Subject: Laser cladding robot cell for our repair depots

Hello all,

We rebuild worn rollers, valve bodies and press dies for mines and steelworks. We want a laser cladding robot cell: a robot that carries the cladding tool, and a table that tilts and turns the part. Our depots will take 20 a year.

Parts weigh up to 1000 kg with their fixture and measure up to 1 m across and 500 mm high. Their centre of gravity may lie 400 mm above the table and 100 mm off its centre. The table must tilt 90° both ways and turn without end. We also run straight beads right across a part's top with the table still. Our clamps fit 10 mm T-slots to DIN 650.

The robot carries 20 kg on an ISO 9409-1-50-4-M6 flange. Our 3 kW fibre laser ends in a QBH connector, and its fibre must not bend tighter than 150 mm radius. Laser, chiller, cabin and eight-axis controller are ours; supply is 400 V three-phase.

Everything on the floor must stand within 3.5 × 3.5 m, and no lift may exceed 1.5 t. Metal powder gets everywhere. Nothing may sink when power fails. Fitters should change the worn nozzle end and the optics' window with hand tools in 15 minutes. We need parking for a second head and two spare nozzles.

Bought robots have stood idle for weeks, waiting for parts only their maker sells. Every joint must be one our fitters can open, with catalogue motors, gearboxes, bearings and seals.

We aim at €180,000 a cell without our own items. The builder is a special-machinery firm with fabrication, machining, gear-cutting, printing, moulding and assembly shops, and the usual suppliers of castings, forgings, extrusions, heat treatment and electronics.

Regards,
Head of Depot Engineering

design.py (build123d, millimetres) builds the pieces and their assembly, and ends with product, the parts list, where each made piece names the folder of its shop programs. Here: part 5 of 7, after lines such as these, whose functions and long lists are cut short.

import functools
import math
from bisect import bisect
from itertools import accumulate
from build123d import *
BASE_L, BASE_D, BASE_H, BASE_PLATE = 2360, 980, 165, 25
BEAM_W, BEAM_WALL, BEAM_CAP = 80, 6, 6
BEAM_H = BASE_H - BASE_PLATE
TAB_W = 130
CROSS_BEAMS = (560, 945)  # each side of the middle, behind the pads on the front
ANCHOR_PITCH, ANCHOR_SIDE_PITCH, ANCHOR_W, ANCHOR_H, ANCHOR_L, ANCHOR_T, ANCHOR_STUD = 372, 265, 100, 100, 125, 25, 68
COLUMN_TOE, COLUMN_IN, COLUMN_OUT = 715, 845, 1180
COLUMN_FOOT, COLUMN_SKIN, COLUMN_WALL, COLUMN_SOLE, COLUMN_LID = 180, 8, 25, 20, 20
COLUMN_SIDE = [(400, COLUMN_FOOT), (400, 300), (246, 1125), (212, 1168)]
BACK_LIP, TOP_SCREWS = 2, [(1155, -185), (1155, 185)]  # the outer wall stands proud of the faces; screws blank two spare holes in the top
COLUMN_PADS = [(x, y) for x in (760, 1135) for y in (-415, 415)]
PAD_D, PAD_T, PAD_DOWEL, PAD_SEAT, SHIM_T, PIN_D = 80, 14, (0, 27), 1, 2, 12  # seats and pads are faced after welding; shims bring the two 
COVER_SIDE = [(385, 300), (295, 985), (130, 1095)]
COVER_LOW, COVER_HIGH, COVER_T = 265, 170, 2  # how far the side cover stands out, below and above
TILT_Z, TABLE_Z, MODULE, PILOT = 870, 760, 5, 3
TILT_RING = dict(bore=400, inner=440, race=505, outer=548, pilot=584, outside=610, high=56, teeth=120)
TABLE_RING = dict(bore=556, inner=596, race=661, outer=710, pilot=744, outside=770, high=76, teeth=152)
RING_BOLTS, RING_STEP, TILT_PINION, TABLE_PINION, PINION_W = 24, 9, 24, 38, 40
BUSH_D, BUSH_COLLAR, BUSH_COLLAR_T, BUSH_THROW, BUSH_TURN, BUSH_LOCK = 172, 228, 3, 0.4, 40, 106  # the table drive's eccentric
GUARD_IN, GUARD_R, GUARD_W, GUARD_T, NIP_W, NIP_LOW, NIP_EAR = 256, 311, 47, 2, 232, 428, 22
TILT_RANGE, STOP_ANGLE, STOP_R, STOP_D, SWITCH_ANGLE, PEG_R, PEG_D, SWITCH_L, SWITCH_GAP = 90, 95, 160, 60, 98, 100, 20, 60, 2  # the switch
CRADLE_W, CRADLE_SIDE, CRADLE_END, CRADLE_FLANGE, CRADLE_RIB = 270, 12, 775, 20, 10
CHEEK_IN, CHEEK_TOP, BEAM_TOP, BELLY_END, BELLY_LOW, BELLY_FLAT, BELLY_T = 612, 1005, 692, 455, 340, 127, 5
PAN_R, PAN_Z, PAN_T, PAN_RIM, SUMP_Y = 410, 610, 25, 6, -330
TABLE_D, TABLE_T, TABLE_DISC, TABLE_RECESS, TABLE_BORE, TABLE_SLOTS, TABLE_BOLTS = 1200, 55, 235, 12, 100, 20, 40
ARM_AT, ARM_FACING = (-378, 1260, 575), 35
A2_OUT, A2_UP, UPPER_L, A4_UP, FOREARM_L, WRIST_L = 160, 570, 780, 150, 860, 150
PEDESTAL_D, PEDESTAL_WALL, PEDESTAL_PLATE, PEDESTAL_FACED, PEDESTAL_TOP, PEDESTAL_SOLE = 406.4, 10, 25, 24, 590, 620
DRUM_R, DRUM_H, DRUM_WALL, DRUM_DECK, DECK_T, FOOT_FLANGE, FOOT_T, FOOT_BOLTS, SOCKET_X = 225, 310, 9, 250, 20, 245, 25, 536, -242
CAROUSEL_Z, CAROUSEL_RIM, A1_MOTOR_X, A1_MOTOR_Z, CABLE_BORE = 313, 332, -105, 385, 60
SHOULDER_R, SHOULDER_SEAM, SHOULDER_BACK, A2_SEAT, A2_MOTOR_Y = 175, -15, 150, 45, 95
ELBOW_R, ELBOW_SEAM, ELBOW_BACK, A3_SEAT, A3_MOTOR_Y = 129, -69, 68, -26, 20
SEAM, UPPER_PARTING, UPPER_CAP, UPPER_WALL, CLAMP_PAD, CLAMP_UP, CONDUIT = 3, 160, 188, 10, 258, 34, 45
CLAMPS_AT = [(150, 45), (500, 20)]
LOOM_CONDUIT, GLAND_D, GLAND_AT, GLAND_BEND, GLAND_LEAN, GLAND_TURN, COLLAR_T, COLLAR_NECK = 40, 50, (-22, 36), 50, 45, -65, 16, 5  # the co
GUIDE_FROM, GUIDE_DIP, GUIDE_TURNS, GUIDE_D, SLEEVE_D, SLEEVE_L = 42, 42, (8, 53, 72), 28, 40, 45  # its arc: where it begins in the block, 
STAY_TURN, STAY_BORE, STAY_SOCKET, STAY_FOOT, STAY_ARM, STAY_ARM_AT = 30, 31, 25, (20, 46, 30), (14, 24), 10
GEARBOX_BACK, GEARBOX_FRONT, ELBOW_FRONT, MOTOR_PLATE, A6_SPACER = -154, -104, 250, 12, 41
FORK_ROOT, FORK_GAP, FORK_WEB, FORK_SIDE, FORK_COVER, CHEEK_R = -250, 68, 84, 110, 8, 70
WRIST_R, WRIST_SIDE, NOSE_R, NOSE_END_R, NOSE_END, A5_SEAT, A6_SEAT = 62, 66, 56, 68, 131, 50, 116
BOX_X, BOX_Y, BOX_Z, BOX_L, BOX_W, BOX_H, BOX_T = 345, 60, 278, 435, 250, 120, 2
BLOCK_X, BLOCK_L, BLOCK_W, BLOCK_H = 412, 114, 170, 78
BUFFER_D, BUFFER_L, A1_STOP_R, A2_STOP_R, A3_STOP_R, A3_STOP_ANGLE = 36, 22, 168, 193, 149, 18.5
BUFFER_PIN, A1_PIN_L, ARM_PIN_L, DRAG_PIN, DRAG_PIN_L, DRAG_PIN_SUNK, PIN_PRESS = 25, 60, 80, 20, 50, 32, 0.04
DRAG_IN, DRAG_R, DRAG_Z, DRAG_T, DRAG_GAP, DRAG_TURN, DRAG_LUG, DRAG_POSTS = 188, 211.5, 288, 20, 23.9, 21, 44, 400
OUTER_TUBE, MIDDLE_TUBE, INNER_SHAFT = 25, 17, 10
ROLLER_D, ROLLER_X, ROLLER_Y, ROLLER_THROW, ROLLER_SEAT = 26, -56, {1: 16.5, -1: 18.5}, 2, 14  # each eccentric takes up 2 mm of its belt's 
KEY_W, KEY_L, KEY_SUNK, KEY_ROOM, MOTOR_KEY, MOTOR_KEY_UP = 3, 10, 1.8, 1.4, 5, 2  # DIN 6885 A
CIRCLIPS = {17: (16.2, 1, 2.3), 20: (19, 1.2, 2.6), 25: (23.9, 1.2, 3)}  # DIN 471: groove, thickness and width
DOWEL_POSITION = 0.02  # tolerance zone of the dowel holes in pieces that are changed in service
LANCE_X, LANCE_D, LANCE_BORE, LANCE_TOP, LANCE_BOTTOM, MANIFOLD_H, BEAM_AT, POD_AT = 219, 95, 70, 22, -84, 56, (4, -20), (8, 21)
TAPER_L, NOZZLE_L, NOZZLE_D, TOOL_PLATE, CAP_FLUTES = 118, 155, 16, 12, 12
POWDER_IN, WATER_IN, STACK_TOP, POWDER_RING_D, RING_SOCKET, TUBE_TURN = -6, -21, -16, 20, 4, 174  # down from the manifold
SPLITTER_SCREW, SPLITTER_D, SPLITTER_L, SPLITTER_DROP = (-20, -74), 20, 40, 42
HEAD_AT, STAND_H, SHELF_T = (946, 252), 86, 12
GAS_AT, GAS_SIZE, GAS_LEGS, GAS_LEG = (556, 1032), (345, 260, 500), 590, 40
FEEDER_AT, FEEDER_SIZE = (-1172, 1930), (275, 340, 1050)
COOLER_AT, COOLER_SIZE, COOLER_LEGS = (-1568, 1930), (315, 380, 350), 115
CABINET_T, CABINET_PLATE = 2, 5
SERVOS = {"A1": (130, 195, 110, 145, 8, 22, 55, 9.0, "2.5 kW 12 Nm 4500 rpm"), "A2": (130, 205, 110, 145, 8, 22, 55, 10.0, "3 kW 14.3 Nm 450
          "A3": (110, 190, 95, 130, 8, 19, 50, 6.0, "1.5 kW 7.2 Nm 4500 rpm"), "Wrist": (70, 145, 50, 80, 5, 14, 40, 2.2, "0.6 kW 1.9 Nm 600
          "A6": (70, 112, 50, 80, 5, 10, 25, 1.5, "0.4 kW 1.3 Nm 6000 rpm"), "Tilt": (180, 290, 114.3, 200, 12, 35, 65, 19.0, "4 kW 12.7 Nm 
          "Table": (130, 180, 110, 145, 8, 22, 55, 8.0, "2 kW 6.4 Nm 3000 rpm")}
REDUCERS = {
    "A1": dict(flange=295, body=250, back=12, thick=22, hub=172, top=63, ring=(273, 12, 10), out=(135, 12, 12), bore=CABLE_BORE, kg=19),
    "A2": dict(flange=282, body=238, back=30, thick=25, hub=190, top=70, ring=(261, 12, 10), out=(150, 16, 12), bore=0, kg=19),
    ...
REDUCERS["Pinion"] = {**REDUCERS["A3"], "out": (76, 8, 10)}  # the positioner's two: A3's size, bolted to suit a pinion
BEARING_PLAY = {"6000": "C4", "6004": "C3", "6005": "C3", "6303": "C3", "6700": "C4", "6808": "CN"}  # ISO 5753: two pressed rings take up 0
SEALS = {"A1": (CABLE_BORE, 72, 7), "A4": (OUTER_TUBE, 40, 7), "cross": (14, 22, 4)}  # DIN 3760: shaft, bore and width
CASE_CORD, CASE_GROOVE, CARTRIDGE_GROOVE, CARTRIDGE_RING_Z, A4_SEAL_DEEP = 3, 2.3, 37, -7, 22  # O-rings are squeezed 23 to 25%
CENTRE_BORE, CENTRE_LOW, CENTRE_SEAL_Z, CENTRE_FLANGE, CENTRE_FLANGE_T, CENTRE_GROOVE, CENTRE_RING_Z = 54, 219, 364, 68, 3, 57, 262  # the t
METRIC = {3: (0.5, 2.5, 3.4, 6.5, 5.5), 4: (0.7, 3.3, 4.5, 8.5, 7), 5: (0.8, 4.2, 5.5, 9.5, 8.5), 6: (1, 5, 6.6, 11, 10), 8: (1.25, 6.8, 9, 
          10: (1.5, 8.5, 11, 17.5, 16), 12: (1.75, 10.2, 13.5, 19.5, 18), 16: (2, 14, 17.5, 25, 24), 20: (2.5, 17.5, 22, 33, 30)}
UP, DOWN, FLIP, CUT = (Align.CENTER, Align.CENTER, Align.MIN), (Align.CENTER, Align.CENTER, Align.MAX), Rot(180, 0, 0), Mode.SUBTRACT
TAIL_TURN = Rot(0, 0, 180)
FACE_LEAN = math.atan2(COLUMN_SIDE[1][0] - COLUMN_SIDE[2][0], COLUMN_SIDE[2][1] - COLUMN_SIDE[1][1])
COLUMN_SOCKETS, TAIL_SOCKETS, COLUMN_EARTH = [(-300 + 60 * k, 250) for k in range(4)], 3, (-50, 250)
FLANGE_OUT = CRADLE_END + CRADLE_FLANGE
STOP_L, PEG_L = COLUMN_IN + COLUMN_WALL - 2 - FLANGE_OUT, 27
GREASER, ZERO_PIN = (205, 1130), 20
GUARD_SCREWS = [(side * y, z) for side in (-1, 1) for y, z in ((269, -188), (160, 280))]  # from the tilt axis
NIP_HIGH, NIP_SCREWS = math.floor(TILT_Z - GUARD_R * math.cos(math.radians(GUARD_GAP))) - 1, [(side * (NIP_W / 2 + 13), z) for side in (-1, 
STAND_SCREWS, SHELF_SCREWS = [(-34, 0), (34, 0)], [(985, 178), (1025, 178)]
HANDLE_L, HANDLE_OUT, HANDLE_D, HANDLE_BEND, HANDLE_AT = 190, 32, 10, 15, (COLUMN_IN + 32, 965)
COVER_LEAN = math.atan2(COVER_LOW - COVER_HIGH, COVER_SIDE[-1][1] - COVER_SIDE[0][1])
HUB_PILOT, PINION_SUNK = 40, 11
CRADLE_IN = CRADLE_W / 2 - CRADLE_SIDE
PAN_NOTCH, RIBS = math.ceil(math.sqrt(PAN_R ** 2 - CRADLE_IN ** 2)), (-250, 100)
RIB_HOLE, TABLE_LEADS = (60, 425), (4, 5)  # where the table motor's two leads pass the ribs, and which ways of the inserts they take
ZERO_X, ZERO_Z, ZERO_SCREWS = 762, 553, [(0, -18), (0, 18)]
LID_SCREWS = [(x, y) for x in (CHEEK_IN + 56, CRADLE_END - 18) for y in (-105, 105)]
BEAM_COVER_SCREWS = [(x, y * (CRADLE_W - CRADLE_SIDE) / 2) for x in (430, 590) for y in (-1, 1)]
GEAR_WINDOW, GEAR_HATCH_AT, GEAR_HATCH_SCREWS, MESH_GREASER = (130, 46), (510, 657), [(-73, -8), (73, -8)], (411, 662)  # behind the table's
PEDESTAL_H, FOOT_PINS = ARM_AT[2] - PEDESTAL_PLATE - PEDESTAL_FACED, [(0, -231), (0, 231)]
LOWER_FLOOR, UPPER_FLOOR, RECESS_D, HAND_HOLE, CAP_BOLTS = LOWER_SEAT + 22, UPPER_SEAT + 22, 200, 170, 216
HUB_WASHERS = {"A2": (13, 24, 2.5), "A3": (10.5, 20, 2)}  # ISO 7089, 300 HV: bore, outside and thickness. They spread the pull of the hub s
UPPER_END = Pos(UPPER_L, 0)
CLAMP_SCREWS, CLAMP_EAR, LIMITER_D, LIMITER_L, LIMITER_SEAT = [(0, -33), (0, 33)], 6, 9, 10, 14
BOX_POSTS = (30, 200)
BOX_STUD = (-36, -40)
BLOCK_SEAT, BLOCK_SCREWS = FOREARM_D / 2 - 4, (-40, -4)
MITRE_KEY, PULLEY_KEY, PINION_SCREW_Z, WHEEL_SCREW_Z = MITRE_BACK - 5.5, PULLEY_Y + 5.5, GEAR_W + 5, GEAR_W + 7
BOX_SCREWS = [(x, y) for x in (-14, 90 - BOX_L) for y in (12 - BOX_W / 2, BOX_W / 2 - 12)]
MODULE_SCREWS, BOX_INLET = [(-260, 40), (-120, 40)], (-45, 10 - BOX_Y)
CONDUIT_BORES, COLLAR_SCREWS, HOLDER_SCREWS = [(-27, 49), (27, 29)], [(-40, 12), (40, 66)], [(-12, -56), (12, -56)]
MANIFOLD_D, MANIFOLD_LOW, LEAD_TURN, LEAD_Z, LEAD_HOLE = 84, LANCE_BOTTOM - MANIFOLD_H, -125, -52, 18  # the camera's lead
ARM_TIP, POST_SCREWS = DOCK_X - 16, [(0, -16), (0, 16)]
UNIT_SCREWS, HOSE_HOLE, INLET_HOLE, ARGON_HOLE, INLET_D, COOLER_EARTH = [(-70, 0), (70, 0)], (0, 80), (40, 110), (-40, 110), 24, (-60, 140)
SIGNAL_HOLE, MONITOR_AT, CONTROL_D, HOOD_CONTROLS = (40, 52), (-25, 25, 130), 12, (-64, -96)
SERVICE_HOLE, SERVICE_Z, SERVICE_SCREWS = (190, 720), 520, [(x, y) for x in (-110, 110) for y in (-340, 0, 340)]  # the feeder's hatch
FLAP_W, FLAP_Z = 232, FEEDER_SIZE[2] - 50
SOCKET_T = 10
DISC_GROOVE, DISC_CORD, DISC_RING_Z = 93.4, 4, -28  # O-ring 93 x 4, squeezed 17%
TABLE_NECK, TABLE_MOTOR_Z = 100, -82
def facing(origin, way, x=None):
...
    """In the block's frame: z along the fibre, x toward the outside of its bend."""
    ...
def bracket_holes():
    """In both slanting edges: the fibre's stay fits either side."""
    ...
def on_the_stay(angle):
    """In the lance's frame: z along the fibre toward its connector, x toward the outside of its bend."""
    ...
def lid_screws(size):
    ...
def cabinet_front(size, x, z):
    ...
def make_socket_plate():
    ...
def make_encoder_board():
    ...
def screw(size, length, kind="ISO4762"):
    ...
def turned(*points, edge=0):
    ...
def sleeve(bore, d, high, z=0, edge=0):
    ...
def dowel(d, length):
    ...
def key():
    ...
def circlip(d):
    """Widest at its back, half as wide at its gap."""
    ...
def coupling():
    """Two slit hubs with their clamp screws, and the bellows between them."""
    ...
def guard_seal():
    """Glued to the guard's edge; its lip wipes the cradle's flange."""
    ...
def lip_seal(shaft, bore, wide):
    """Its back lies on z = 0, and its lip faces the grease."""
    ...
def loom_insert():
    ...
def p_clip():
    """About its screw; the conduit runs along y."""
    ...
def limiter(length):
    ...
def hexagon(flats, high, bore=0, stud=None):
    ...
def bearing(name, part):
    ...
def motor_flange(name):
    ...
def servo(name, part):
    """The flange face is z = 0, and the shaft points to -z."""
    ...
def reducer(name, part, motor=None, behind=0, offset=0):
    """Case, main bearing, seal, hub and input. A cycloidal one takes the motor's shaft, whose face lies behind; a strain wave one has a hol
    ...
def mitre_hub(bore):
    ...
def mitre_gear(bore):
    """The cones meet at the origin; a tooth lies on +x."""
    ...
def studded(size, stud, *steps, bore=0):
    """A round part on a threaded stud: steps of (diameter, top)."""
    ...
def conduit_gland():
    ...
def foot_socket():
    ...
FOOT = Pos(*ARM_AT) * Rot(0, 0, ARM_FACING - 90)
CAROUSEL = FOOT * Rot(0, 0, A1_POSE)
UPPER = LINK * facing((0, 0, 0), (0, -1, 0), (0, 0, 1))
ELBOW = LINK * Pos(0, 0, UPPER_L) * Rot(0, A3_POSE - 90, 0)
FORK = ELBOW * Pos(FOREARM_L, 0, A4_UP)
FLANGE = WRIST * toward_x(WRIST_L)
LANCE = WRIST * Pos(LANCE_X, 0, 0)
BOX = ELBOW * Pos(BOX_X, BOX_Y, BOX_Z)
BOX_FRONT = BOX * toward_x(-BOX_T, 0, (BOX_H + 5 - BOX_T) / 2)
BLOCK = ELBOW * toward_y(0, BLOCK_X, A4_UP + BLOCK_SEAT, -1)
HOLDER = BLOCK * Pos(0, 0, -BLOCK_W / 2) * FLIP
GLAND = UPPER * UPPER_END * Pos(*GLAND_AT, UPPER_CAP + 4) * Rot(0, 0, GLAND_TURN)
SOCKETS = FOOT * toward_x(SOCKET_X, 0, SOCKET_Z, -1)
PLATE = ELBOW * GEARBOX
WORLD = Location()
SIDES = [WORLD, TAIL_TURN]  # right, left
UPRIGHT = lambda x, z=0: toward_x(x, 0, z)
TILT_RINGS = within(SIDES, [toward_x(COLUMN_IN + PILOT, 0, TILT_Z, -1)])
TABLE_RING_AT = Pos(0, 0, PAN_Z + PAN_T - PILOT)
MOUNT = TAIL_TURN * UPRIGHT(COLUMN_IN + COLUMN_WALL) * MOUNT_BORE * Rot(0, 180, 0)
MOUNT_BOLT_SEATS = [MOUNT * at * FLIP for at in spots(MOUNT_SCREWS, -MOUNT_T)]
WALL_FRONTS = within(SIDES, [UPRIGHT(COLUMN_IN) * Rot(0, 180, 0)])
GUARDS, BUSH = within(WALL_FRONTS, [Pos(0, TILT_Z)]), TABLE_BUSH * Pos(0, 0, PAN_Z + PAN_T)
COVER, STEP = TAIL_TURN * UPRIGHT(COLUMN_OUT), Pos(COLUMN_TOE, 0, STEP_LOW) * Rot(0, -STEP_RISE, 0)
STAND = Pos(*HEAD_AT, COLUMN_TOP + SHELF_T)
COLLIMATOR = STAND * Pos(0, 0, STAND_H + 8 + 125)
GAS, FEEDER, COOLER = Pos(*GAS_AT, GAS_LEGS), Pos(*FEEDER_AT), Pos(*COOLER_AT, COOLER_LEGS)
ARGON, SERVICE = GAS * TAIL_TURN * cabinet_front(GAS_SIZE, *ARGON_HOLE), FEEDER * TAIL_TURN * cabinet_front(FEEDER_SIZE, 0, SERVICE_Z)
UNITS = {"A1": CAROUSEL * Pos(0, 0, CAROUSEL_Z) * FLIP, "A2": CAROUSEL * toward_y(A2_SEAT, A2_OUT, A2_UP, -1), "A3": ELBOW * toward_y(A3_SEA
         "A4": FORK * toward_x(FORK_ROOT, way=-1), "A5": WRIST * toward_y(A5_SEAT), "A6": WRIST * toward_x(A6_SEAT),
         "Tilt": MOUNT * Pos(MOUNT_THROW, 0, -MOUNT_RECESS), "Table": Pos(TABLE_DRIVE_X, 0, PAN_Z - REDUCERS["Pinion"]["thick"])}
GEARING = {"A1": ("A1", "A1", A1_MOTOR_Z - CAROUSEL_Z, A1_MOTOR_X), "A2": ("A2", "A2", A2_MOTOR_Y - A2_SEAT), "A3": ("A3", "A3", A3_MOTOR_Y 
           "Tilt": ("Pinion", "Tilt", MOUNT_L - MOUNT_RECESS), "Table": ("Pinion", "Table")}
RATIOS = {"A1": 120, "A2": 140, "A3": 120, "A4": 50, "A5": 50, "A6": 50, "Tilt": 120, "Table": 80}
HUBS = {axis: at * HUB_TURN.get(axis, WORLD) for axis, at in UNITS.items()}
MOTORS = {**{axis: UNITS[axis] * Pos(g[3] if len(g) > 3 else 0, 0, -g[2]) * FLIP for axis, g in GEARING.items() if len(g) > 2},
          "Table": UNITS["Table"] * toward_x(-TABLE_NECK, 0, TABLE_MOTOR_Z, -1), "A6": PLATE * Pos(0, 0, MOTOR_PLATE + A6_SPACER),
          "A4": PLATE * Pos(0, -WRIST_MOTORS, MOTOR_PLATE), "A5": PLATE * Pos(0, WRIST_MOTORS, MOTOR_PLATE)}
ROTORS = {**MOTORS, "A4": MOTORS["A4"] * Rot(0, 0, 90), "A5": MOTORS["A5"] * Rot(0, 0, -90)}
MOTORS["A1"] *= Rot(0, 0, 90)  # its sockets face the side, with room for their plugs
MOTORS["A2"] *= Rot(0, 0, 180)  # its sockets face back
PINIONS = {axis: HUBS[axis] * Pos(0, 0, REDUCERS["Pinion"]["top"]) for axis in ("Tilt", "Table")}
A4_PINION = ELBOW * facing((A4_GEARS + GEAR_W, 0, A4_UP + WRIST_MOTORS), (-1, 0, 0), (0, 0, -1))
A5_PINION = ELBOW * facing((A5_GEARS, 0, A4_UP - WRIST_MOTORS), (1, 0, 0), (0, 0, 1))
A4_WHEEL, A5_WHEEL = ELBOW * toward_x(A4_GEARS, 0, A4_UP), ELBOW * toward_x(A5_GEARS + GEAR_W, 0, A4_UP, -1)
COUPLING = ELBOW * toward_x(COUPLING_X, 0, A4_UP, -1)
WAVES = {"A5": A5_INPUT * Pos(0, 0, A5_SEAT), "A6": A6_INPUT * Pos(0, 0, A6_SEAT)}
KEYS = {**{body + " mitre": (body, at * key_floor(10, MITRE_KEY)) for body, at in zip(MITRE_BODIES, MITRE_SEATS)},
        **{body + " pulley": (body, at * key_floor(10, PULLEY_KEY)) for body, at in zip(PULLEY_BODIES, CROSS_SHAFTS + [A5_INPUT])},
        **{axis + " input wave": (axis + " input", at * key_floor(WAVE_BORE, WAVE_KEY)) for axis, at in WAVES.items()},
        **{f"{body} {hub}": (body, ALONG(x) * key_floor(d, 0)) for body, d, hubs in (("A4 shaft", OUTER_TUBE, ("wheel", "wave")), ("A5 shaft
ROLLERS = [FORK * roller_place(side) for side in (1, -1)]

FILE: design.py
ANCHORS = [Pos(k * ANCHOR_PITCH, side * BASE_D / 2) * Rot(0, 0, 90 * side) for side in (-1, 1) for k in range(-3, 4)] + [Pos(-BASE_L / 2, k * ANCHOR_SIDE_PITCH) * TAIL_TURN for k in (-1, 0, 1)]
SWITCH_FACES = [toward_x(FLANGE_OUT + PEG_L + SWITCH_GAP, y, z) for y, z in SWITCHES]
TAIL_BACK = UPRIGHT(COLUMN_OUT)
LEAD_WAY, LANCE_TUBE = LANCE * Rot(0, 0, LEAD_TURN) * toward_x(LANCE_D / 2, 0, LEAD_Z), LANCE * Pos(*BEAM_AT, MANIFOLD_LOW) * Rot(0, 0, TUBE_TURN)
FIBRE_IN, HOSE_PORTS = LANCE * FIBRE_PORT, [*within(LANCE_TUBE, WATER_PORTS), LANCE * GAS_PORT]
LOOP_ENDS = [BLOCK * on_the_guide(GUIDE_TURNS[2]), LANCE * on_the_stay(STAY_TURN) * FLIP]  # the floors of its two sockets
SPLITTER = FLANGE * Pos(*SPLITTER_SCREW, TOOL_PLATE) * FLIP
EARTHS = [COOLER * Pos(*COOLER_EARTH, CABINET_PLATE), SOCKETS * Pos(*FOOT_EARTH) * FLIP, COVER * Pos(*COLUMN_EARTH, -COLUMN_SKIN) * FLIP]
LEAD_INSERTS = [toward_x(-FLANGE_OUT - 3, 0, TILT_Z, -1)] + [toward_x(x - 3, *RIB_HOLE, -1) for x in RIBS]
CHEEKS = within(SIDES, [UPRIGHT(CRADLE_END, TILT_Z)])
CRADLE_FRONT, GEAR_HATCH = Location(Plane.XZ.offset(CRADLE_IN)), facing((GEAR_HATCH_AT[0], CRADLE_W / 2, GEAR_HATCH_AT[1]), (0, 1, 0), (-1, 0, 0))
ZERO_BLOCKS = [turn * Pos(side * ZERO_X, -CRADLE_W / 2, ZERO_Z) * Rot(90, 0, 0) * Rot(0, 0, 90 - 90 * side) for turn in SIDES for side in (1, -1)]
HANDLES = [Pos(side * HANDLE_AT[0], -face_y(HANDLE_AT[1], COLUMN_SIDE), HANDLE_AT[1]) * Rot(-math.degrees(FACE_LEAN), 0, 0) * facing((0, 0, 0), (-1, 0, 0), (0, -1, 0)) for side in (1, -1)]
POSTS = within(SIDES, [Pos(ARM_TIP + 17, 0, COLUMN_TOP)])
SPARES = within(POSTS, [toward_x(-17, 0, -16, -1) * Rot(0, 0, 180)])
MOTOR_FACE = CAROUSEL * Pos(0, 0, A1_MOTOR_Z)
CLAMPS = spots(CLAMPS_AT, CLAMP_PAD, UPPER) + [MOTOR_FACE * facing((HOSE_BRACKET_X, 0, HOSE_CLAMP_Z), (-1, 0, 0), (0, 0, 1))]
CLAMP_BODIES, CLIP = ["upper arm", "upper arm", "carousel"], MOTOR_FACE * Pos(*CLIP_SCREW)
CLAMP_SCREW_BODIES = [body for body in CLAMP_BODIES for _ in CLAMP_SCREWS]
BOARD_PLACE = SOCKETS * Pos(*BOARD_AT, -BOARD_GAP) * FLIP
NOZZLE, HEAD_COOLER = STAND * Pos(0, 0, STAND_H), COLLIMATOR * facing((-30, 0, 26), (-1, 0, 0), (0, -1, 0))
COOLER_FACE = COOLER * cabinet_front(COOLER_SIZE, 0, COOLER_SIZE[2] / 2)
HOOD = FEEDER * facing((0, -FEEDER_SIZE[1] / 2, FLAP_Z), (-1, 0, 0), (0, -1, 0))
CONTROLS, MONITOR = [HOOD * toward_x(60, y, FLAP_W / 2 - 20) for y in HOOD_CONTROLS], COOLER * Pos(0, 0, CABINET_PLATE) * Pos(*MONITOR_AT)
PARKED_NIPPLES, LANCE_NIPPLES = within(NOZZLE, HEAD_POWDER + HEAD_WATER) + within(HEAD_COOLER, COOLER_PORTS), within(LANCE_TUBE, POWDER_PORTS)
GRILLE_NUTS = [at * FLIP for at in spots([*GRILLE_SCREWS, GRILLE_KNOB], -CABINET_T - 3, COOLER_FACE)]
BUTTONS = {"Tail": ("frame", spots(GUARD_SCREWS, GUARD_T, GUARDS[0])), "Drive": ("frame", spots(GUARD_SCREWS, GUARD_T, GUARDS[1])), "hood": ("frame", spots(NIP_SCREWS, GUARD_T, WALL_FRONTS[1])),
           "bush": ("cradle", [BUSH * Pos(BUSH_LOCK, 0, BUSH_COLLAR_T)]), "clip": ("carousel", [CLIP * Pos(0, 0, 3)]), "grille": ("frame", spots(GRILLE_SCREWS, 0, COOLER_FACE)),
           "gear hatch": ("cradle", spots(GEAR_HATCH_SCREWS, 2, GEAR_HATCH)), "loom clip": ("frame", [FOOT * LOOM_CLIP * Pos(0, 0, 3)]), "box": ("forearm", spots([BOX_STUD], BOX_T, BOX_FRONT)),
           "column tops": ("frame", within(SIDES, spots(TOP_SCREWS, COLUMN_TOP)))}

PINS = {"Base plate": within(SIDES, within(PADS, spots([PAD_DOWEL], COLUMN_FOOT - 30))), "Drive wall": [MOUNT * Pos(*MOUNT_DOWEL, 14) * FLIP],  # by the piece that each is pressed in
        "Pedestal top": spots(FOOT_PINS, -20, FOOT)}
PLUGS = {axis: (body, [frame * at for at, _, _ in GREASE_PORTS[axis]]) for axis, body, frame in (("A1", "carousel", CAROUSEL), ("A2", "carousel", CAROUSEL), ("A3", "forearm", ELBOW), ("Tilt", "frame", MOUNT))}

S235, SHEET, ALU, A356 = "mild steel S235", "steel DC01", "aluminium 6061-T6", "aluminium A356"
WHITE, PALE, GREY, BLACK, DARK, BRIGHT = "#f4f4f2 paint", "#e9e9e7 paint", "#d2d2d0 paint", "#181818 paint", "#3c3d3d paint", "aluminium"
PIECES, BODIES, LOTS = {}, {"frame": []}, {}


def lot(name, bodies, shape, places, about):
    """Copies of one piece at their places, entered in the product's lists."""
    PIECES[name], places = about, places if isinstance(places, list) else [places]
    for k, at in enumerate(places):
        copy = f"{name}-{len(LOTS.setdefault(name, [])) + 1}"
        LOTS[name].append((copy, at))
        BODIES.setdefault(bodies if isinstance(bodies, str) else bodies[k], []).append(copy)
    return [at * shape for at in places]


def made(name, body, shape, places, material, finish, tapped=()):
    return lot(name, body, shape, places, {"folder": name.lower().replace(" ", "_"), "material": material, "finish": finish, **({"threads": tapped} if tapped else {})})


def bought(name, body, shape, places, what, grams=None, finish="steel", threads=(), material=None):
    about = {"bought": what, "finish": finish, "grams": grams, "threads": list(threads), "material": material}
    return lot(name, body, shape, places, {k: v for k, v in about.items() if v})


def screws(name, body, size, length, places, kind="ISO4762", finish="blackened steel"):
    return bought(name, body, screw(size, length, kind), places, f"{kind} M{size}x{length}", finish=finish)


def shared(name, shape, what, finish="blackened steel"):
    """One piece for all its uses; the order of assembly knows each use by a name of its own."""
    copies = []
    for use, (body, places) in USES[name].items():
        own = bought(name, body, shape, places, what, finish=finish)
        copies, LOTS[use] = copies + own, LOTS[name][-len(own):]
    return copies


def shared_screws(name, size, length, kind="ISO4762", finish="blackened steel"):
    return shared(name, screw(size, length, kind), f"{kind} M{size}x{length}", finish)


def threads(places, size, depth, male=False, pitch=None):
    return [{"male": male, "d": size, "pitch": pitch or METRIC[size][0], "from": list(at.position), "to": list((at * Pos(0, 0, -depth)).position)} for at in places]


def fitting(name, body, places, what, grams, finish, size, stud, *steps, bore=0, pitch=None):
    return bought(name, body, studded(size, stud, *steps, bore=bore), places, what, grams, finish, threads([WORLD], size, stud, True, pitch))


def panel_socket(name, places, what, d, high):
    """No two kinds take the same plug."""
    return fitting(name, "frame", places, what + ", M20 x 1.5 shank with strain relief", 4 * d, "zinc steel", 20, 12, (32, 5), (d, high), pitch=1.5)


def earth_screws(name, size, length, places):
    return fitting(name, "frame", places, f"earth stud M{size} x {length} with captive serrated lock washer and ring lug", size - 2, "zinc steel", size, length, (2 * size, 2), (METRIC[size][4], size))


def buffers(name, bodies, places):
    return bought(name, bodies, sleeve(BUFFER_PIN - 0.4, BUFFER_D, BUFFER_L, edge=1), places, f"polyurethane buffer sleeve {BUFFER_PIN} x {BUFFER_D} x {BUFFER_L}, 92 Shore A", 14, "black rubber", material="TPU")


def hard_pins(name, bodies, d, length, proud, places):
    return bought(name, bodies, dowel(d + PIN_PRESS, length), lifted(places, proud - length), f"hardened oversize dowel pin {d} s6 x {length}", round(d * d * length / 162), material="bearing steel 100Cr6")


def o_rings(name, bodies, bore, cord, places, material="rubber NBR"):
    return bought(name, bodies, Torus((bore + cord) / 2, cord / 2), places, f"ORING {bore:g}x{cord:g}", finish="black rubber", material=material)


def case_rings(name, bodies, *axes):
    """Between a reducer's flange and the casting that is its gear case."""
    return o_rings(name, bodies, REDUCERS[GEARING[axes[0]][0]]["body"] + CASE_CORD, CASE_CORD, [UNITS[axis] * Pos(0, 0, CASE_GROOVE - CASE_CORD / 2) for axis in axes])


def shaft_seals(name, bodies, kind, places):
    return bought(name, bodies, lip_seal(*SEALS[kind]), places, "radial shaft seal DIN 3760 {} x {} x {}".format(*SEALS[kind]), round(lip_seal(*SEALS[kind]).volume / 500, 1), "black rubber", material="rubber FKM")


def close_dowels(face, register, holes):
    """Tolerances of dowel holes, given as diameter: mouths, from a point on the seat and one on the register."""
    return {"general": "ISO 2768-mK", "datums": [list(face), list(register)],
            "features": [{"at": list(at.position), "d": d, "size": "H7", "position": DOWEL_POSITION} for d, mouths in holes.items() for at in lifted(mouths, -3)]}


def dowels(name, body, d, length, places):
    return bought(name, body, dowel(d, length), places, f"ISO2338 {d}x{length}")


def circlips(name, body, d, places):
    copies = bought(name, body, circlip(d), places, f"circlip DIN 471 {d} x {CIRCLIPS[d][1]}", round(circlip(d).volume / 127, 1), "blackened steel", material="spring steel")
    PIECES[name]["flexible"] = True
    return copies


def spacers(name, body, bore, d, length, places):
    return bought(name, body, sleeve(bore + 0.05, d, length), places, f"ground steel spacer sleeve {bore} x {d} x {length}", round((d * d - bore * bore) * length / 162, 1))


def ball_ring(name, body, number, places):
    side = name.split()[-1]
    grams = {"6000": (6, 13), "6004": (22, 47), "6005": (27, 53), "6303": (33, 81), "6700": (0.6, 1.2), "6808": (11, 22)}[number][side == "outer"]
    return bought(name, body, bearing(number, side), places, f"deep groove ball bearing {number}-2RS {BEARING_PLAY[number]}", grams)


def servo_part(name, body):
    axis, part = name.split()[0], name.split()[-1]
    kind = "Wrist" if axis in ("A4", "A5") else axis
    grams = 1000 * SERVOS[kind][7] * {"stator": 0.56, "rotor": 0.22, "brake": 0.16, "encoder": 0.06}[part]
    return bought(name, body, servo(kind, part), (ROTORS if part == "rotor" else MOTORS)[axis], f"AC servo motor {SERVOS[kind][8]} 400 V with 24 V brake and absolute encoder ({axis})", round(grams), "steel" if part == "rotor" else "#151515 paint")


def reducer_part(name, body):
    axis, part = name.split()[0], name.split()[-1]
    size, *drive = GEARING[axis]
    u, kind = REDUCERS[size], "strain wave" if not drive else "right-angle cycloidal" if axis == "Table" else "hollow cycloidal" if axis == "A1" else "cycloidal"
    room = {k: reducer(size, k, *drive).volume * (0.2 if k == "seal" else 1) for k in ("case", "hub", "bearing", "input", "seal")}
    grams = 1000 * (u["kg"] + 5 * (axis == "Table")) * room[part] / sum(room.values())
    holes = threads(bolt_circle(*u["out"][:2], u["top"]), u["out"][2], 2 * u["out"][2] + 2) if part == "hub" else []
    if (axis, part) == ("Table", "case"):
        holes = threads(bolt_circle(SERVOS[axis][3], 4, 0, toward_x(-TABLE_NECK, 0, TABLE_MOTOR_Z, -1)), 8, 16)
    return bought(name, body, reducer(size, part, *drive), (HUBS if part == "hub" else {**UNITS, **WAVES} if part == "input" else UNITS)[axis], f"{kind} reducer {RATIOS[axis]}:1 ({axis})", round(grams, 1),
                  "black rubber" if part == "seal" else "steel", holes, "rubber NBR" if part == "seal" else None)


def unit_screws(axis, kind, z):
    """Round a reducer's case ("ring") or hub ("out"), heads at z."""
    return bolt_circle(*REDUCERS[GEARING[axis][0]][kind][:2], z, (UNITS if kind == "ring" else HUBS)[axis])


def motor_screws(axis):
    kind = "Wrist" if axis in ("A4", "A5") else axis
    return bolt_circle(SERVOS[kind][3], 4, motor_flange(kind), MOTORS[axis])


def slewing(name, body, ring, at, what, kg, geared=False, holes=RING_BOLTS):
    side = name.split()[-2]
    tapped = threads(ring_bolts(ring, "outer", ring["high"], count=holes), 12, 28) if side == "outer" else []
    return bought(name, body, race(ring, side, geared, holes), at, what, 1000 * kg, "blackened steel" if geared else PALE, tapped)


def mitres(name, bodies, bore, places):
    return bought(name, bodies, mitre_gear(bore), places, f"mitre gear m1.5 z24, hardened and lapped, bore {bore} with keyway", 75, threads=threads([toward_x(mitre_hub(bore) / 2, 0, MITRE_KEY)], 4, 6 - KEY_ROOM))


def set_screw(frame, r, z, length):
    return frame * toward_x(r + length, 0, z)


HUB_SEATS = {"A2": unit_screws("A2", "out", LOWER_FLOOR + A2_SEAT), "A3": unit_screws("A3", "out", UPPER_FLOOR + A3_SEAT)}
STAY_SEATS = within(FLANGE * Pos(0, 0, TOOL_PLATE), bracket_holes()[2:])
USES = {  # screws and washers of one size that serve in several places: body and places of each use
    "Tilt mount washer": {"Mount washer": ("frame", MOUNT_BOLT_SEATS), "A3 hub washer": ("upper arm", HUB_SEATS["A3"])},
    "Socket screw M12x55": {"Tilt ring screw": ("frame", within(TILT_RINGS, ring_bolts(TILT_RING, "inner", TILT_RING["high"] - RING_STEP - 13))),
                            "Table screw": ("table", ring_bolts(TABLE_RING, "outer", TABLE_Z - 20, count=TABLE_BOLTS))},
    "Socket screw M12x40": {"Cradle screw": ("cradle", within(CHEEKS, [at * FLIP for at in flange_bolts(0)])), "A2 hub screw": ("upper arm", lifted(HUB_SEATS["A2"], HUB_WASHERS["A2"][2]))},
    "Socket screw M10x45": {"Tilt mount screw": ("frame", lifted(MOUNT_BOLT_SEATS, 2)),
                            "Tilt pinion screw": ("tilt pinion", unit_screws("Tilt", "out", REDUCERS["Pinion"]["top"] + PINION_W - PINION_SUNK)),
                            "Table pinion screw": ("table pinion", unit_screws("Table", "out", REDUCERS["Pinion"]["top"] + PINION_W - PINION_SUNK))},
    "Socket screw M10x40": {"A1 case screw": ("carousel", unit_screws("A1", "ring", 22)), "A2 case screw": ("carousel", unit_screws("A2", "ring", 25)),
                            "Box screw": ("forearm", [ELBOW * Pos(x, 0, BOX_Z + 5) for x in BOX_POSTS]), "A3 hub screw": ("upper arm", lifted(HUB_SEATS["A3"], HUB_WASHERS["A3"][2]))},
    "Socket screw M8x35": {"Tilt case screw": ("frame", unit_screws("Tilt", "ring", 20)), "A3 case screw": ("forearm", unit_screws("A3", "ring", 20))},
    "Socket screw M8x25": {"Table motor screw": ("cradle", motor_screws("Table")), "A1 motor screw": ("carousel", motor_screws("A1") + spots(HOSE_BRACKET_SCREWS, HOSE_BRACKET_T, MOTOR_FACE)),
                           "A2 motor screw": ("carousel", motor_screws("A2")), "A3 motor screw": ("forearm", motor_screws("A3")),
                           "Block screw": ("forearm", [BLOCK * toward_y(BLOCK_FLOOR, x) for x in BLOCK_SCREWS]), "Shelf screw": ("frame", spots(SHELF_SCREWS, COLUMN_TOP + SHELF_T))},
    "Socket screw M6x20": {"Socket plate screw": ("frame", spots(SOCKET_SCREWS, SOCKET_T, SOCKETS)), "A4 case screw": ("fork", unit_screws("A4", "ring", 10)),
                           "Holder screw": ("forearm", spots(HOLDER_SCREWS, LIMITER_L + 1, HOLDER)), "Stay screw": ("flange", lifted(STAY_SEATS, LIMITER_L + 1))},
    "Socket screw M5x25": {"Eccentric screw": ("fork", lifted(ROLLERS, ROLLER_SEAT)), "Head cooler screw": ("frame", COLLIMATOR * toward_x(-45, 0, 26, -1))},
    "Socket screw M5x20": {"Motor plate screw": ("forearm", spots(PLATE_SCREWS, MOTOR_PLATE, PLATE)), "A5 case screw": ("wrist", unit_screws("A5", "ring", 10)),
                           "Collar screw": ("forearm", spots(COLLAR_SCREWS, BLOCK_W / 2 + COLLAR_T - 5, BLOCK)),
                           "A6 hub screw": ("flange", unit_screws("A6", "out", WRIST_L - A6_SEAT - 6)), "Lance bracket screw": ("flange", spots(BRACKET_SCREWS, 2 * TOOL_PLATE, FLANGE)),
                           "Dock post screw": ("frame", within(POSTS, spots(POST_SCREWS, 12)))},
    "Socket screw M5x10": {"Valve terminal screw": ("forearm", spots(MODULE_SCREWS, 10, BOX)), "Gas unit screw": ("frame", spots(UNIT_SCREWS, CABINET_PLATE + 5, GAS)),
                           "Feeder unit screw": ("frame", spots(UNIT_SCREWS, CABINET_PLATE + 5, FEEDER)), "Cooler unit screw": ("frame", spots(UNIT_SCREWS, CABINET_PLATE + 5, COOLER))},
    "Socket screw M4x12": {"Foot socket screw": ("frame", spots(SOCKET_BOLTS, SOCKET_T + 4, SOCKETS * FOOT_SOCKET)),
                           "Fork cover screw": ("fork", [at for side in (1, -1) for at in spots(cover_bolts(side), FORK_COVER - 4, FORK * toward_y(side * FORK_SIDE, way=side))])},
    "Button screw M5x12": {"Beam cover screw": ("cradle", within(SIDES, spots(BEAM_COVER_SCREWS, BEAM_TOP + 3))),
                           "Splitter screw": ("flange", [SPLITTER * Pos(0, 0, 3)]),
                           "Box lid screw": ("forearm", spots(BOX_SCREWS, BOX_H, BOX))},
    "Button screw M5x8": {"Gas lid screw": ("frame", spots(lid_screws(GAS_SIZE), GAS_SIZE[2], GAS)), "Feeder lid screw": ("frame", spots(lid_screws(FEEDER_SIZE), FEEDER_SIZE[2], FEEDER)),
                          "Feeder hatch screw": ("frame", spots(SERVICE_SCREWS, CABINET_T, SERVICE)), "Cooler lid screw": ("frame", spots(lid_screws(COOLER_SIZE), COOLER_SIZE[2], COOLER))},
    "Set screw M6x12": {"Stand set screw": ("frame", STAND * toward_y(-15.95 - 12, 0, STAND_H - 8, -1)), "Gallery plug": ("forearm", ELBOW * GALLERY * Pos(0, 0, -0.5))},
    "Set screw M5x6": {"Pinion set screw": (["A4 rotor", "A5 rotor"], [set_screw(at, SERVOS["Wrist"][5] / 2 + MOTOR_KEY_UP, PINION_SCREW_Z, 6) for at in (A4_PINION, A5_PINION)]),
                       "Wheel set screw": ("A5 shaft", set_screw(A5_WHEEL, MIDDLE_TUBE / 2 + KEY_W - KEY_SUNK, WHEEL_SCREW_Z, 6))}}

if __name__ == "__main__":
    assembly = Compound(children=[
        *made("Base plate", "frame", make_base_plate(), Pos(0, 0, BEAM_H), S235, DARK),  # Base plate
        *made("Long beam", "frame", make_long_beam(), [Pos(0, side * (BASE_D - BEAM_W) / 2, BEAM_H / 2) for side in (-1, 1)], S235, DARK),  # Long beam
        *made("Cross beam", "frame", make_cross_beam(), [Pos(side * x, 0, BEAM_H / 2) * Rot(0, 0, 90) for side in (-1, 1) for x in (*CROSS_BEAMS, (BASE_L - BEAM_W) / 2)], S235, DARK),  # Cross beam
        *made("Beam cap", "frame", make_beam_cap(), within(SIDES, [toward_x(BASE_L / 2 - BEAM_CAP, side * (BASE_D - BEAM_W) / 2, BEAM_H / 2) for side in (-1, 1)]), S235, DARK),  # Beam cap
        *made("Base pad", "frame", make_base_pad(), [toward_y(-BASE_D / 2, side * x, 80, -1) for side in (-1, 1) for x in CROSS_BEAMS], S235, DARK),  # Base pad
        *made("Floor tab", "frame", make_floor_tab(), Pos((BASE_L + TAB_W) / 2, 0, 0), S235, DARK),  # Floor tab
        *made("Anchor bracket", "frame", make_anchor_bracket(), ANCHORS, S235, BLACK),  # Anchor bracket
        *bought("Levelling stud", "frame", turned((0, -100), (20, -100), (20, 0), (0, 0)), within(ANCHORS, [Pos(ANCHOR_STUD, 0, 100)]), "ROD M20x100", finish="zinc steel"),  # Levelling stud
        *bought("Levelling nut", "frame", hexagon(30, 18, 20), within(ANCHORS, [Pos(ANCHOR_STUD, 0, ANCHOR_T)]), "ISO4032 M20", finish="blackened steel"),  # Levelling nut
        *made("Column sole", "frame", make_column_sole(), within(SIDES, [Pos(0, 0, COLUMN_FOOT)]), S235, PALE),  # Column sole
        *made("Column shim", "frame", make_column_shim(), within(SIDES, lifted(PADS, BASE_H - PAD_SEAT)), SHEET, "steel"),  # Column shim
        *made("Column pad", "frame", make_column_pad(), within(SIDES, lifted(PADS, COLUMN_FOOT - PAD_T)), S235, BLACK),  # Column pad
        *dowels("Large dowel", "frame", PIN_D, 30, [at for places in PINS.values() for at in places]),  # Large dowel
        *screws("Column screw", "frame", 16, 35, within(SIDES, spots(COLUMN_PADS, COLUMN_FOOT))),  # Column screw
        *made("Column face", "frame", make_column_face(), SIDES, S235, PALE),  # Column face
        *made("Column face mirrored", "frame", make_column_face_mirrored(), SIDES, S235, PALE),  # Column face mirrored
        *made("Tail wall", "frame", make_tail_wall(), UPRIGHT(COLUMN_IN), S235, PALE),  # Tail wall
        *made("Drive wall", "frame", make_drive_wall(), TAIL_TURN * UPRIGHT(COLUMN_IN), S235, PALE),  # Drive wall
        *made("Tail back", "frame", make_tail_back(), UPRIGHT(COLUMN_BACK), S235, PALE),  # Tail back
        *made("Drive back", "frame", make_drive_back(), TAIL_TURN * UPRIGHT(COLUMN_BACK), S235, PALE),  # Drive back
        *made("Toe plate", "frame", make_toe_plate(), within(SIDES, [UPRIGHT(COLUMN_TOE)]), S235, PALE),  # Toe plate
        *made("Step plate", "frame", make_step_plate(), STEP, S235, PALE),  # Step plate
        *made("Drive step plate", "frame", make_drive_step_plate(), TAIL_TURN * STEP, S235, PALE),  # Drive step plate
        *made("Column top", "frame", make_column_top(), within(SIDES, [Pos(0, 0, COLUMN_TOP)]), S235, PALE),  # Column top
        *made("Column handle", "frame", make_column_handle(), HANDLES, S235, WHITE),  # Column handle
        *made("Hatch cover", "frame", make_hatch_cover(), UPRIGHT(COLUMN_OUT, TILT_Z - 100), SHEET, PALE),  # Hatch cover
        *screws("Hatch screw", "frame", 6, 10, spots(HATCH_SCREWS, 2, UPRIGHT(COLUMN_OUT, TILT_Z - 100)), "ISO7380"),  # Hatch screw
        *made("Side cover", "frame", make_side_cover(), COVER, SHEET, PALE),  # Side cover
        *made("Side cover end", "frame", make_side_cover_end(), COVER * Pos(0, COVER_SIDE[0][1], COVER_LOW) * Rot(-math.degrees(COVER_LEAN), 0, 0), SHEET, PALE),  # Side cover end
        *made("Side cover frame", "frame", make_side_cover_frame(), COVER, SHEET, PALE),  # Side cover frame
        *screws("Side cover screw", "frame", 6, 12, spots(cover_screws(), 3, COVER)),  # Side cover screw
        *panel_socket("Column socket", spots(COLUMN_SOCKETS[:1], 0, COVER), "M23 power socket, 6 poles, 28 A", 26, 30),  # Column socket
        *panel_socket("Tilt socket", spots(COLUMN_SOCKETS[2:3], 0, COVER), "M27 power socket, 8 poles, 35 A", 30, 30),  # Tilt socket
        *panel_socket("Encoder socket", spots(COLUMN_SOCKETS[1::2], 0, COVER), "M17 signal socket, 17 poles", 19, 26),  # Encoder socket
        *panel_socket("Sensor socket", spots(COLUMN_SOCKETS[:TAIL_SOCKETS], 0, TAIL_BACK), "M12 socket, 8 poles, 24 V", 14, 18),  # Sensor socket
        *made("Ring guard", "frame", make_ring_guard(), GUARDS, SHEET, PALE),  # Ring guard
        *made("Guard band", "frame", make_guard_band(), GUARDS, SHEET, PALE),  # Guard band

        *screws("Button screw", [body for body, places in BUTTONS.values() for _ in places], 6, 12, [at for _, places in BUTTONS.values() for at in places], "ISO7380", "zinc steel"),  # Button screw
        *bought("Guard seal", "frame", guard_seal(), GUARDS[1], "self-adhesive wiper lip profile 15 x 12, 1.8 m", 80, "black rubber", material="rubber NBR"),  # Guard seal
        *made("Pinion hood", "frame", make_pinion_hood(), WALL_FRONTS[1], SHEET, PALE),  # Pinion hood
        *fitting("Zero pin", "frame", within(WALL_FRONTS, spots(ZERO_PINS)), "ground rest pin 20 x 48, M10 stud", 125, "steel", 10, 14, (ZERO_PIN, COLUMN_IN - FLANGE_OUT - 2)),  # Zero pin
        *fitting("Grease block", ["frame", "frame", "cradle"], [toward_x(side * COLUMN_IN, -GREASER[0], GREASER[1], -side) for side in (1, -1)] + [toward_y(CRADLE_W / 2, *MESH_GREASER)], "grease distributor M10", 120, "zinc steel", 10, 14, (20, 14), (30, 38), (12, 46)),  # Grease block
        *bought("Tilt switch", "frame", turned((0, -SWITCH_L), (12, -SWITCH_L), (12, 0), (0, 0), edge=0.5), lifted(SWITCH_FACES, SWITCH_L), "inductive proximity switch M12 x 1, 4 mm range, 24 V", 40, "zinc steel", threads([WORLD], 12, SWITCH_L, True, 1)),  # Tilt switch
        *bought("Switch nut", "frame", hexagon(18, 6, 12), [toward_x(COLUMN_IN + COLUMN_WALL, y, z) for y, z in SWITCHES], "ISO4035 M12x1", finish="zinc steel"),  # Switch nut
        *slewing("Tail ring inner race", "frame", TILT_RING, TILT_RINGS[0], "four-point slewing ring 505, plain", 25),  # Tail ring inner race
        *slewing("Tail ring outer race", "cradle", TILT_RING, TILT_RINGS[0], "four-point slewing ring 505, plain", 28),  # Tail ring outer race
        *slewing("Drive ring inner race", "frame", TILT_RING, TILT_RINGS[1], "four-point slewing ring 505, outer gear m5 z120", 25),  # Drive ring inner race
        *slewing("Drive ring outer race", "cradle", TILT_RING, TILT_RINGS[1], "four-point slewing ring 505, outer gear m5 z120", 28, True),  # Drive ring outer race
        *made("Tilt mount", "frame", make_tilt_mount(), MOUNT, S235, BLACK),  # Tilt mount
        *shared("Tilt mount washer", sleeve(*HUB_WASHERS["A3"]), "ISO7089 M10"),  # Tilt mount washer
        *reducer_part("Tilt reducer case", "frame"),  # Tilt reducer case
        *reducer_part("Tilt reducer bearing", "frame"),  # Tilt reducer bearing
        *reducer_part("Tilt reducer seal", "frame"),  # Tilt reducer seal
        *reducer_part("Tilt reducer hub", "tilt pinion"),  # Tilt reducer hub
        *reducer_part("Tilt reducer input", "tilt rotor"),  # Tilt reducer input
        *servo_part("Tilt motor stator", "frame"),  # Tilt motor stator
        *servo_part("Tilt motor rotor", "tilt rotor"),  # Tilt motor rotor
        *servo_part("Tilt motor brake", "frame"),  # Tilt motor brake
        *servo_part("Tilt motor encoder", "frame"),  # Tilt motor encoder
        *screws("Tilt motor screw", "frame", 12, 35, motor_screws("Tilt")),  # Tilt motor screw
        *made("Tilt pinion", "tilt pinion", make_tilt_pinion(), PINIONS["Tilt"], "case-hardening steel 16MnCr5", "blackened steel"),  # Tilt pinion
        *made("Cradle side", "cradle", make_cradle_side(), CRADLE_FRONT, S235, GREY),  # Cradle side
        *made("Cradle back", "cradle", make_cradle_back(), TAIL_TURN * CRADLE_FRONT, S235, GREY),  # Cradle back
        *made("Gear hatch", "cradle", make_gear_hatch(), GEAR_HATCH, SHEET, GREY),  # Gear hatch
        *made("Cradle flange", "cradle", make_cradle_flange(), CHEEKS, S235, GREY),  # Cradle flange
        *made("Stop pin", "cradle", make_stop_pin(), UPRIGHT(FLANGE_OUT, TILT_Z - STOP_R), "structural steel S355", GREY),  # Stop pin
        *made("Switch peg", "cradle", make_switch_peg(), UPRIGHT(FLANGE_OUT, TILT_Z - PEG_R), S235, GREY),  # Switch peg
        *made("Cheek wall", "cradle", make_cheek_wall(), within(SIDES, [UPRIGHT(CHEEK_IN)]), S235, GREY),  # Cheek wall
        *made("Cheek top", "cradle", make_cheek_top(), within(SIDES, [Pos(0, 0, CHEEK_TOP)]), S235, GREY),  # Cheek top
        *made("Cheek lid", "cradle", make_cheek_lid(), within(SIDES, [Pos(0, 0, CHEEK_TOP)]), S235, GREY),  # Cheek lid
        *screws("Cheek lid screw", "cradle", 8, 16, within(SIDES, spots(LID_SCREWS, CHEEK_TOP + 5)), "ISO7380"),  # Cheek lid screw
        *made("Cradle rib", "cradle", make_cradle_rib(), [UPRIGHT(x) for x in RIBS], S235, GREY),  # Cradle rib
        *made("Pan floor", "cradle", make_pan_floor(), Pos(0, 0, PAN_Z), S235, GREY),  # Pan floor
        *made("Pan rim", "cradle", make_pan_rim(), within(SIDES, [Pos(0, 0, PAN_Z + PAN_T) * Rot(0, 0, -90)]), S235, GREY),  # Pan rim
        *made("Table bush", "cradle", make_table_bush(), BUSH, S235, "blackened steel"),  # Table bush
        *made("Sump", "cradle", make_sump(), Pos(0, SUMP_Y, PAN_Z), S235, GREY),  # Sump
        *fitting("Drain plug", "cradle", Pos(0, SUMP_Y, PAN_Z - 52) * FLIP, "screw plug M20 x 1.5 with sealing ring", 70, "zinc steel", 20, 16, (30, 20), pitch=1.5),  # Drain plug
        *made("Belly", "cradle", make_belly(), WORLD, S235, GREY),  # Belly
        *screws("Belly screw", "cradle", 6, 16, lifted(belly_screws((CRADLE_W - CRADLE_SIDE) / 2) + belly_screws((CRADLE_SIDE - CRADLE_W) / 2), BELLY_T), "ISO7380"),  # Belly screw
        *made("Beam cover", "cradle", make_beam_cover(), within(SIDES, [Pos(0, 0, BEAM_TOP)]), SHEET, GREY),  # Beam cover
        *made("Zero block", "cradle", make_zero_block(), ZERO_BLOCKS, S235, "zinc steel"),  # Zero block
        *screws("Zero block screw", "cradle", 6, 30, within(ZERO_BLOCKS, spots(ZERO_SCREWS, 18))),  # Zero block screw
        *reducer_part("Table reducer case", "cradle"),  # Table reducer case
        *reducer_part("Table reducer bearing", "cradle"),  # Table reducer bearing
        *reducer_part("Table reducer seal", "cradle"),  # Table reducer seal
        *reducer_part("Table reducer hub", "table pinion"),  # Table reducer hub
        *reducer_part("Table reducer input", "table rotor"),  # Table reducer input
        *screws("Table case screw", "cradle", 8, 40, within(UNITS["Table"], [at * FLIP for at in table_unit_bolts()])),  # Table case screw
        *servo_part("Table motor stator", "cradle"),  # Table motor stator
        *servo_part("Table motor rotor", "table rotor"),  # Table motor rotor
        *servo_part("Table motor brake", "cradle"),  # Table motor brake
        *servo_part("Table motor encoder", "cradle"),  # Table motor encoder
        *made("Table pinion", "table pinion", make_table_pinion(), PINIONS["Table"], "case-hardening steel 16MnCr5", "blackened steel"),  # Table pinion
        *slewing("Table ring inner race", "cradle", TABLE_RING, TABLE_RING_AT, "four-point slewing ring 661, outer gear m5 z152", 48),  # Table ring inner race
        *slewing("Table ring outer race", "table", TABLE_RING, TABLE_RING_AT, "four-point slewing ring 661, outer gear m5 z152", 50, True, TABLE_BOLTS),  # Table ring outer race
        *screws("Table ring screw", "cradle", 12, 75, ring_bolts(TABLE_RING, "inner", TABLE_RING["high"] - RING_STEP - 13, TABLE_RING_AT)),  # Table ring screw
        *made("Table", "table", make_table(), Pos(0, 0, TABLE_Z), S235, "bright steel"),  # Table
        *made("Centre disc", "table", make_centre_disc(), Pos(0, 0, TABLE_Z), ALU, BRIGHT),  # Centre disc
        *bought("Disc ring", "table", Torus((DISC_GROOVE - 0.4 + DISC_CORD) / 2, DISC_CORD / 2), Pos(0, 0, TABLE_Z + DISC_RING_Z), "ORING 93x4", finish="black rubber", material="rubber FKM"),  # Disc ring
        *made("Pedestal sole", "frame", make_pedestal_sole(), Pos(*ARM_AT[:2]), S235, DARK),  # Pedestal sole
        *made("Pedestal tube", "frame", make_pedestal_tube(), Pos(*ARM_AT[:2], PEDESTAL_PLATE), S235, DARK),  # Pedestal tube
        *made("Pedestal top", "frame", make_pedestal_top(), Pos(*ARM_AT) * Pos(0, 0, -PEDESTAL_FACED), S235, "#7c7c7c paint"),  # Pedestal top
        *made("Foot", "frame", make_foot(), FOOT, "ductile iron", "#0e0e0e paint"),  # Foot
        *screws("Foot screw", "frame", 20, 50, bolt_circle(FOOT_BOLTS, 4, FOOT_T, FOOT)),  # Foot screw
        *made("Drag ring", "drag ring", make_drag_ring(), FOOT * Pos(0, 0, DRAG_Z), "wear steel 450 HB", "blackened steel"),  # Drag ring
        *made("Socket plate", "frame", make_socket_plate(), SOCKETS, ALU, BLACK),  # Socket plate
        *bought("Foot socket", "frame", foot_socket(), SOCKETS * FOOT_SOCKET * Pos(0, 0, SOCKET_T), "keyed heavy-duty modular socket size 16 B, 40 A, with power, brake and data modules and earth", 320, "#8a8a8a paint"),  # Foot socket
        *bought("Board spacer", "frame", hexagon(5.5, BOARD_GAP, 3, (3, 5)), spots(BOARD_SCREWS, -BOARD_GAP, BOARD_PLACE), "hexagon spacer M3 x 10, male and female", 2, "brass", threads([WORLD], 3, 5, True) + threads([Pos(0, 0, BOARD_GAP)], 3, 8)),  # Board spacer
        *made("Encoder board", "frame", make_encoder_board(), BOARD_PLACE, "FR4", "green"),  # Encoder board
        *screws("Board screw", "frame", 3, 8, spots(BOARD_SCREWS, 1.6, BOARD_PLACE)),  # Board screw
        *reducer_part("A1 reducer case", "carousel"),  # A1 reducer case
        *reducer_part("A1 reducer bearing", "carousel"),  # A1 reducer bearing
        *reducer_part("A1 reducer seal", "carousel"),  # A1 reducer seal
        *reducer_part("A1 reducer hub", "frame"),  # A1 reducer hub
        *reducer_part("A1 reducer input", "A1 rotor"),  # A1 reducer input
        *screws("A1 hub screw", "frame", 12, 45, within(FOOT, foot_hub_bolts())),  # A1 hub screw
        *made("Carousel", "carousel", make_carousel(), CAROUSEL, A356, WHITE),  # Carousel
        *buffers("Axis buffer", ["carousel", "carousel", "forearm"], [CAROUSEL * A1_STOP, CAROUSEL * A2_STOP, ELBOW * A3_STOP]),  # Axis buffer
        *hard_pins("Swivel stop pin", "carousel", BUFFER_PIN, A1_PIN_L, BUFFER_L, [CAROUSEL * A1_STOP]),  # Swivel stop pin
        *hard_pins("Arm stop pin", ["carousel", "forearm"], BUFFER_PIN, ARM_PIN_L, BUFFER_L, [CAROUSEL * A2_STOP, ELBOW * A3_STOP]),  # Arm stop pin
        *hard_pins("Foot stop pin", "frame", DRAG_PIN, DRAG_PIN_L, DRAG_PIN_L - DRAG_PIN_SUNK, [FOOT * DRAG_SEATS[0]]),  # Foot stop pin
        *made("Centre tube", "frame", make_centre_tube(), FOOT, "steel C45", "steel"),  # Centre tube
        *o_rings("Centre tube ring", "frame", CENTRE_GROOVE, 2, FOOT * Pos(0, 0, CENTRE_RING_Z)),  # Centre tube ring
        *shaft_seals("Centre seal", "carousel", "A1", CAROUSEL * Pos(0, 0, CENTRE_SEAL_Z + SEALS["A1"][2]) * FLIP),  # Centre seal
        *case_rings("A1 case ring", "carousel", "A1"),  # A1 case ring
        *case_rings("A2 case ring", "carousel", "A2"),  # A2 case ring
        *case_rings("Small case ring", ["forearm", "frame"], "A3", "Tilt"),  # Small case ring
        *bought("Grease plug", [body for body, places in PLUGS.values() for _ in places], screw(10, 8, "ISO4026"), [at for _, places in PLUGS.values() for at in places], "taper socket plug DIN 906 M10 x 1", 3.5, "zinc steel", threads([WORLD], 10, 8, True, 1)),  # Grease plug
        *bought("Loom insert", ["carousel"] + ["cradle"] * len(LEAD_INSERTS), loom_insert(), [MOTOR_FACE * Pos(0, 0, 3), *LEAD_INSERTS], "slit multiple sealing insert 60 for six cables", 45, "black rubber", material="rubber EPDM"),  # Loom insert
        *made("Hose bracket", "carousel", make_hose_bracket(), MOTOR_FACE, S235, BLACK),  # Hose bracket
        *bought("Conduit clip", ["carousel", "frame"], p_clip(), [CLIP, FOOT * LOOM_CLIP], "lined P-clip 40 x 20", 45, "zinc steel"),  # Conduit clip
        *servo_part("A1 motor stator", "carousel"),  # A1 motor stator
        *servo_part("A1 motor rotor", "A1 rotor"),  # A1 motor rotor
        *servo_part("A1 motor brake", "carousel"),  # A1 motor brake
        *servo_part("A1 motor encoder", "carousel"),  # A1 motor encoder
        *reducer_part("A2 reducer case", "carousel"),  # A2 reducer case
        *reducer_part("A2 reducer bearing", "carousel"),  # A2 reducer bearing
        *reducer_part("A2 reducer seal", "carousel"),  # A2 reducer seal
        *reducer_part("A2 reducer hub", "upper arm"),  # A2 reducer hub
        *reducer_part("A2 reducer input", "A2 rotor"),  # A2 reducer input
        *servo_part("A2 motor stator", "carousel"),  # A2 motor stator
        *servo_part("A2 motor rotor", "A2 rotor"),  # A2 motor rotor
        *servo_part("A2 motor brake", "carousel"),  # A2 motor brake
        *servo_part("A2 motor encoder", "carousel"),  # A2 motor encoder
        *made("Upper arm", "upper arm", make_upper_arm(), UPPER, A356, WHITE),  # Upper arm
        *bought("A2 hub washer", "upper arm", sleeve(*HUB_WASHERS["A2"]), HUB_SEATS["A2"], "ISO7089 M12", finish="blackened steel"),  # A2 hub washer
        *made("Upper arm cap", "upper arm", make_upper_arm_cap(), UPPER * UPPER_END * Pos(0, 0, UPPER_CAP), "aluminium 5052-H32", WHITE),  # Upper arm cap
        *screws("Cap screw", "upper arm", 5, 16, bolt_circle(CAP_BOLTS, 6, UPPER_CAP + 4, UPPER * UPPER_END), "ISO7380", "zinc steel"),  # Cap screw
        *bought("Conduit gland", "upper arm", conduit_gland(), GLAND, "swivel gland M50 x 1.5, 45 degrees, for corrugated conduit 40, with locking clip and seal", 90, "black plastic", threads([WORLD], GLAND_D, 12, True, 1.5), "PA6"),  # Conduit gland
        *bought("Gland nut", "upper arm", hexagon(60, 7, GLAND_D), GLAND * Pos(0, 0, -4) * FLIP, "lock nut M50 x 1.5", 14, "black plastic", threads([Pos(0, 0, 7)], GLAND_D, 7, pitch=1.5), "PA6"),  # Gland nut
        *made("Conduit clamp", CLAMP_BODIES, make_conduit_clamp(), CLAMPS, "PA12", "black plastic"),  # Conduit clamp
        *made("Clamp cap", CLAMP_BODIES, make_clamp_cap(), CLAMPS, "PA12", "black plastic"),  # Clamp cap
        *bought("Clamp limiter", CLAMP_SCREW_BODIES, limiter(CLAMP_UP + CLAMP_EAR), within(CLAMPS, spots(CLAMP_SCREWS)), "flanged compression limiter M6 x 40", 10, "zinc steel"),  # Clamp limiter
        *screws("Clamp screw", CLAMP_SCREW_BODIES, 6, 50, within(CLAMPS, spots(CLAMP_SCREWS, CLAMP_UP + CLAMP_EAR + 1))),  # Clamp screw
        *made("Elbow", "forearm", make_elbow(), ELBOW, A356, WHITE),  # Elbow
        *reducer_part("A3 reducer case", "forearm"),  # A3 reducer case
        *reducer_part("A3 reducer bearing", "forearm"),  # A3 reducer bearing
        *reducer_part("A3 reducer seal", "forearm"),  # A3 reducer seal
        *reducer_part("A3 reducer hub", "upper arm"),  # A3 reducer hub
        *reducer_part("A3 reducer input", "A3 rotor"),  # A3 reducer input
        *servo_part("A3 motor stator", "forearm"),  # A3 motor stator
        *servo_part("A3 motor rotor", "A3 rotor"),  # A3 motor rotor
        *servo_part("A3 motor brake", "forearm"),  # A3 motor brake
        *servo_part("A3 motor encoder", "forearm"),  # A3 motor encoder
        *fitting("A3 breather", "forearm", ELBOW * BREATHER, "pressure relief breather M8, 0.3 bar, with rubber cap 24 x 40", 30, "black rubber", 8, 10, (24, 30), (18, 42), bore=3),  # A3 breather
        *made("Motor plate", "forearm", make_motor_plate(), PLATE, ALU, WHITE),  # Motor plate
        *dowels("Plate dowel", ["forearm"] * 2 + ["flange"] * 4, 5, 12, spots(PLATE_DOWELS, -6, PLATE) + spots(BRACKET_DOWELS, TOOL_PLATE - 6, FLANGE) + spots(BODY_DOWELS, 2 * TOOL_PLATE - 6, FLANGE)),  # Plate dowel
        *servo_part("A4 motor stator", "forearm"),  # A4 motor stator
        *servo_part("A4 motor rotor", "A4 rotor"),  # A4 motor rotor
        *servo_part("A4 motor brake", "forearm"),  # A4 motor brake
        *servo_part("A4 motor encoder", "forearm"),  # A4 motor encoder
        *servo_part("A5 motor stator", "forearm"),  # A5 motor stator
        *servo_part("A5 motor rotor", "A5 rotor"),  # A5 motor rotor
        *servo_part("A5 motor brake", "forearm"),  # A5 motor brake
        *servo_part("A5 motor encoder", "forearm"),  # A5 motor encoder
        *servo_part("A6 motor stator", "forearm"),  # A6 motor stator
        *servo_part("A6 motor rotor", "A6 shaft"),  # A6 motor rotor
        *servo_part("A6 motor brake", "forearm"),  # A6 motor brake
        *servo_part("A6 motor encoder", "forearm"),  # A6 motor encoder
        *screws("Wrist motor screw", "forearm", 5, 16, motor_screws("A4") + motor_screws("A5")),  # Wrist motor screw
        *made("Motor spacer", "forearm", make_motor_spacer(), PLATE * Pos(0, 0, MOTOR_PLATE), ALU, BLACK),  # Motor spacer
        *screws("A6 motor screw", "forearm", 5, 60, motor_screws("A6")),  # A6 motor screw
        *screws("Spacer plug", "forearm", 8, 8, PLATE * Pos(0, 0, MOTOR_PLATE) * SPACER_PLUG, "ISO4026"),  # Spacer plug
        *made("Wrist pinion", ["A4 rotor", "A5 rotor"], make_wrist_pinion(), [A4_PINION, A5_PINION], "case-hardening steel 16MnCr5", "steel"),  # Wrist pinion
        *made("A4 wheel", "A4 shaft", make_a4_wheel(), A4_WHEEL, "case-hardening steel 16MnCr5", "steel"),  # A4 wheel
        *made("A5 wheel", "A5 shaft", make_a5_wheel(), A5_WHEEL, "case-hardening steel 16MnCr5", "steel"),  # A5 wheel
        *bought("Key", [body for body, _ in KEYS.values()], key(), [at for _, at in KEYS.values()], "parallel key DIN 6885 A 3 x 3 x 10", 0.7),  # Key
        *bought("Coupling", "A6 shaft", coupling(), COUPLING, "metal bellows coupling 4.5 Nm with two clamp hubs, bores 10", 32, "aluminium"),  # Coupling
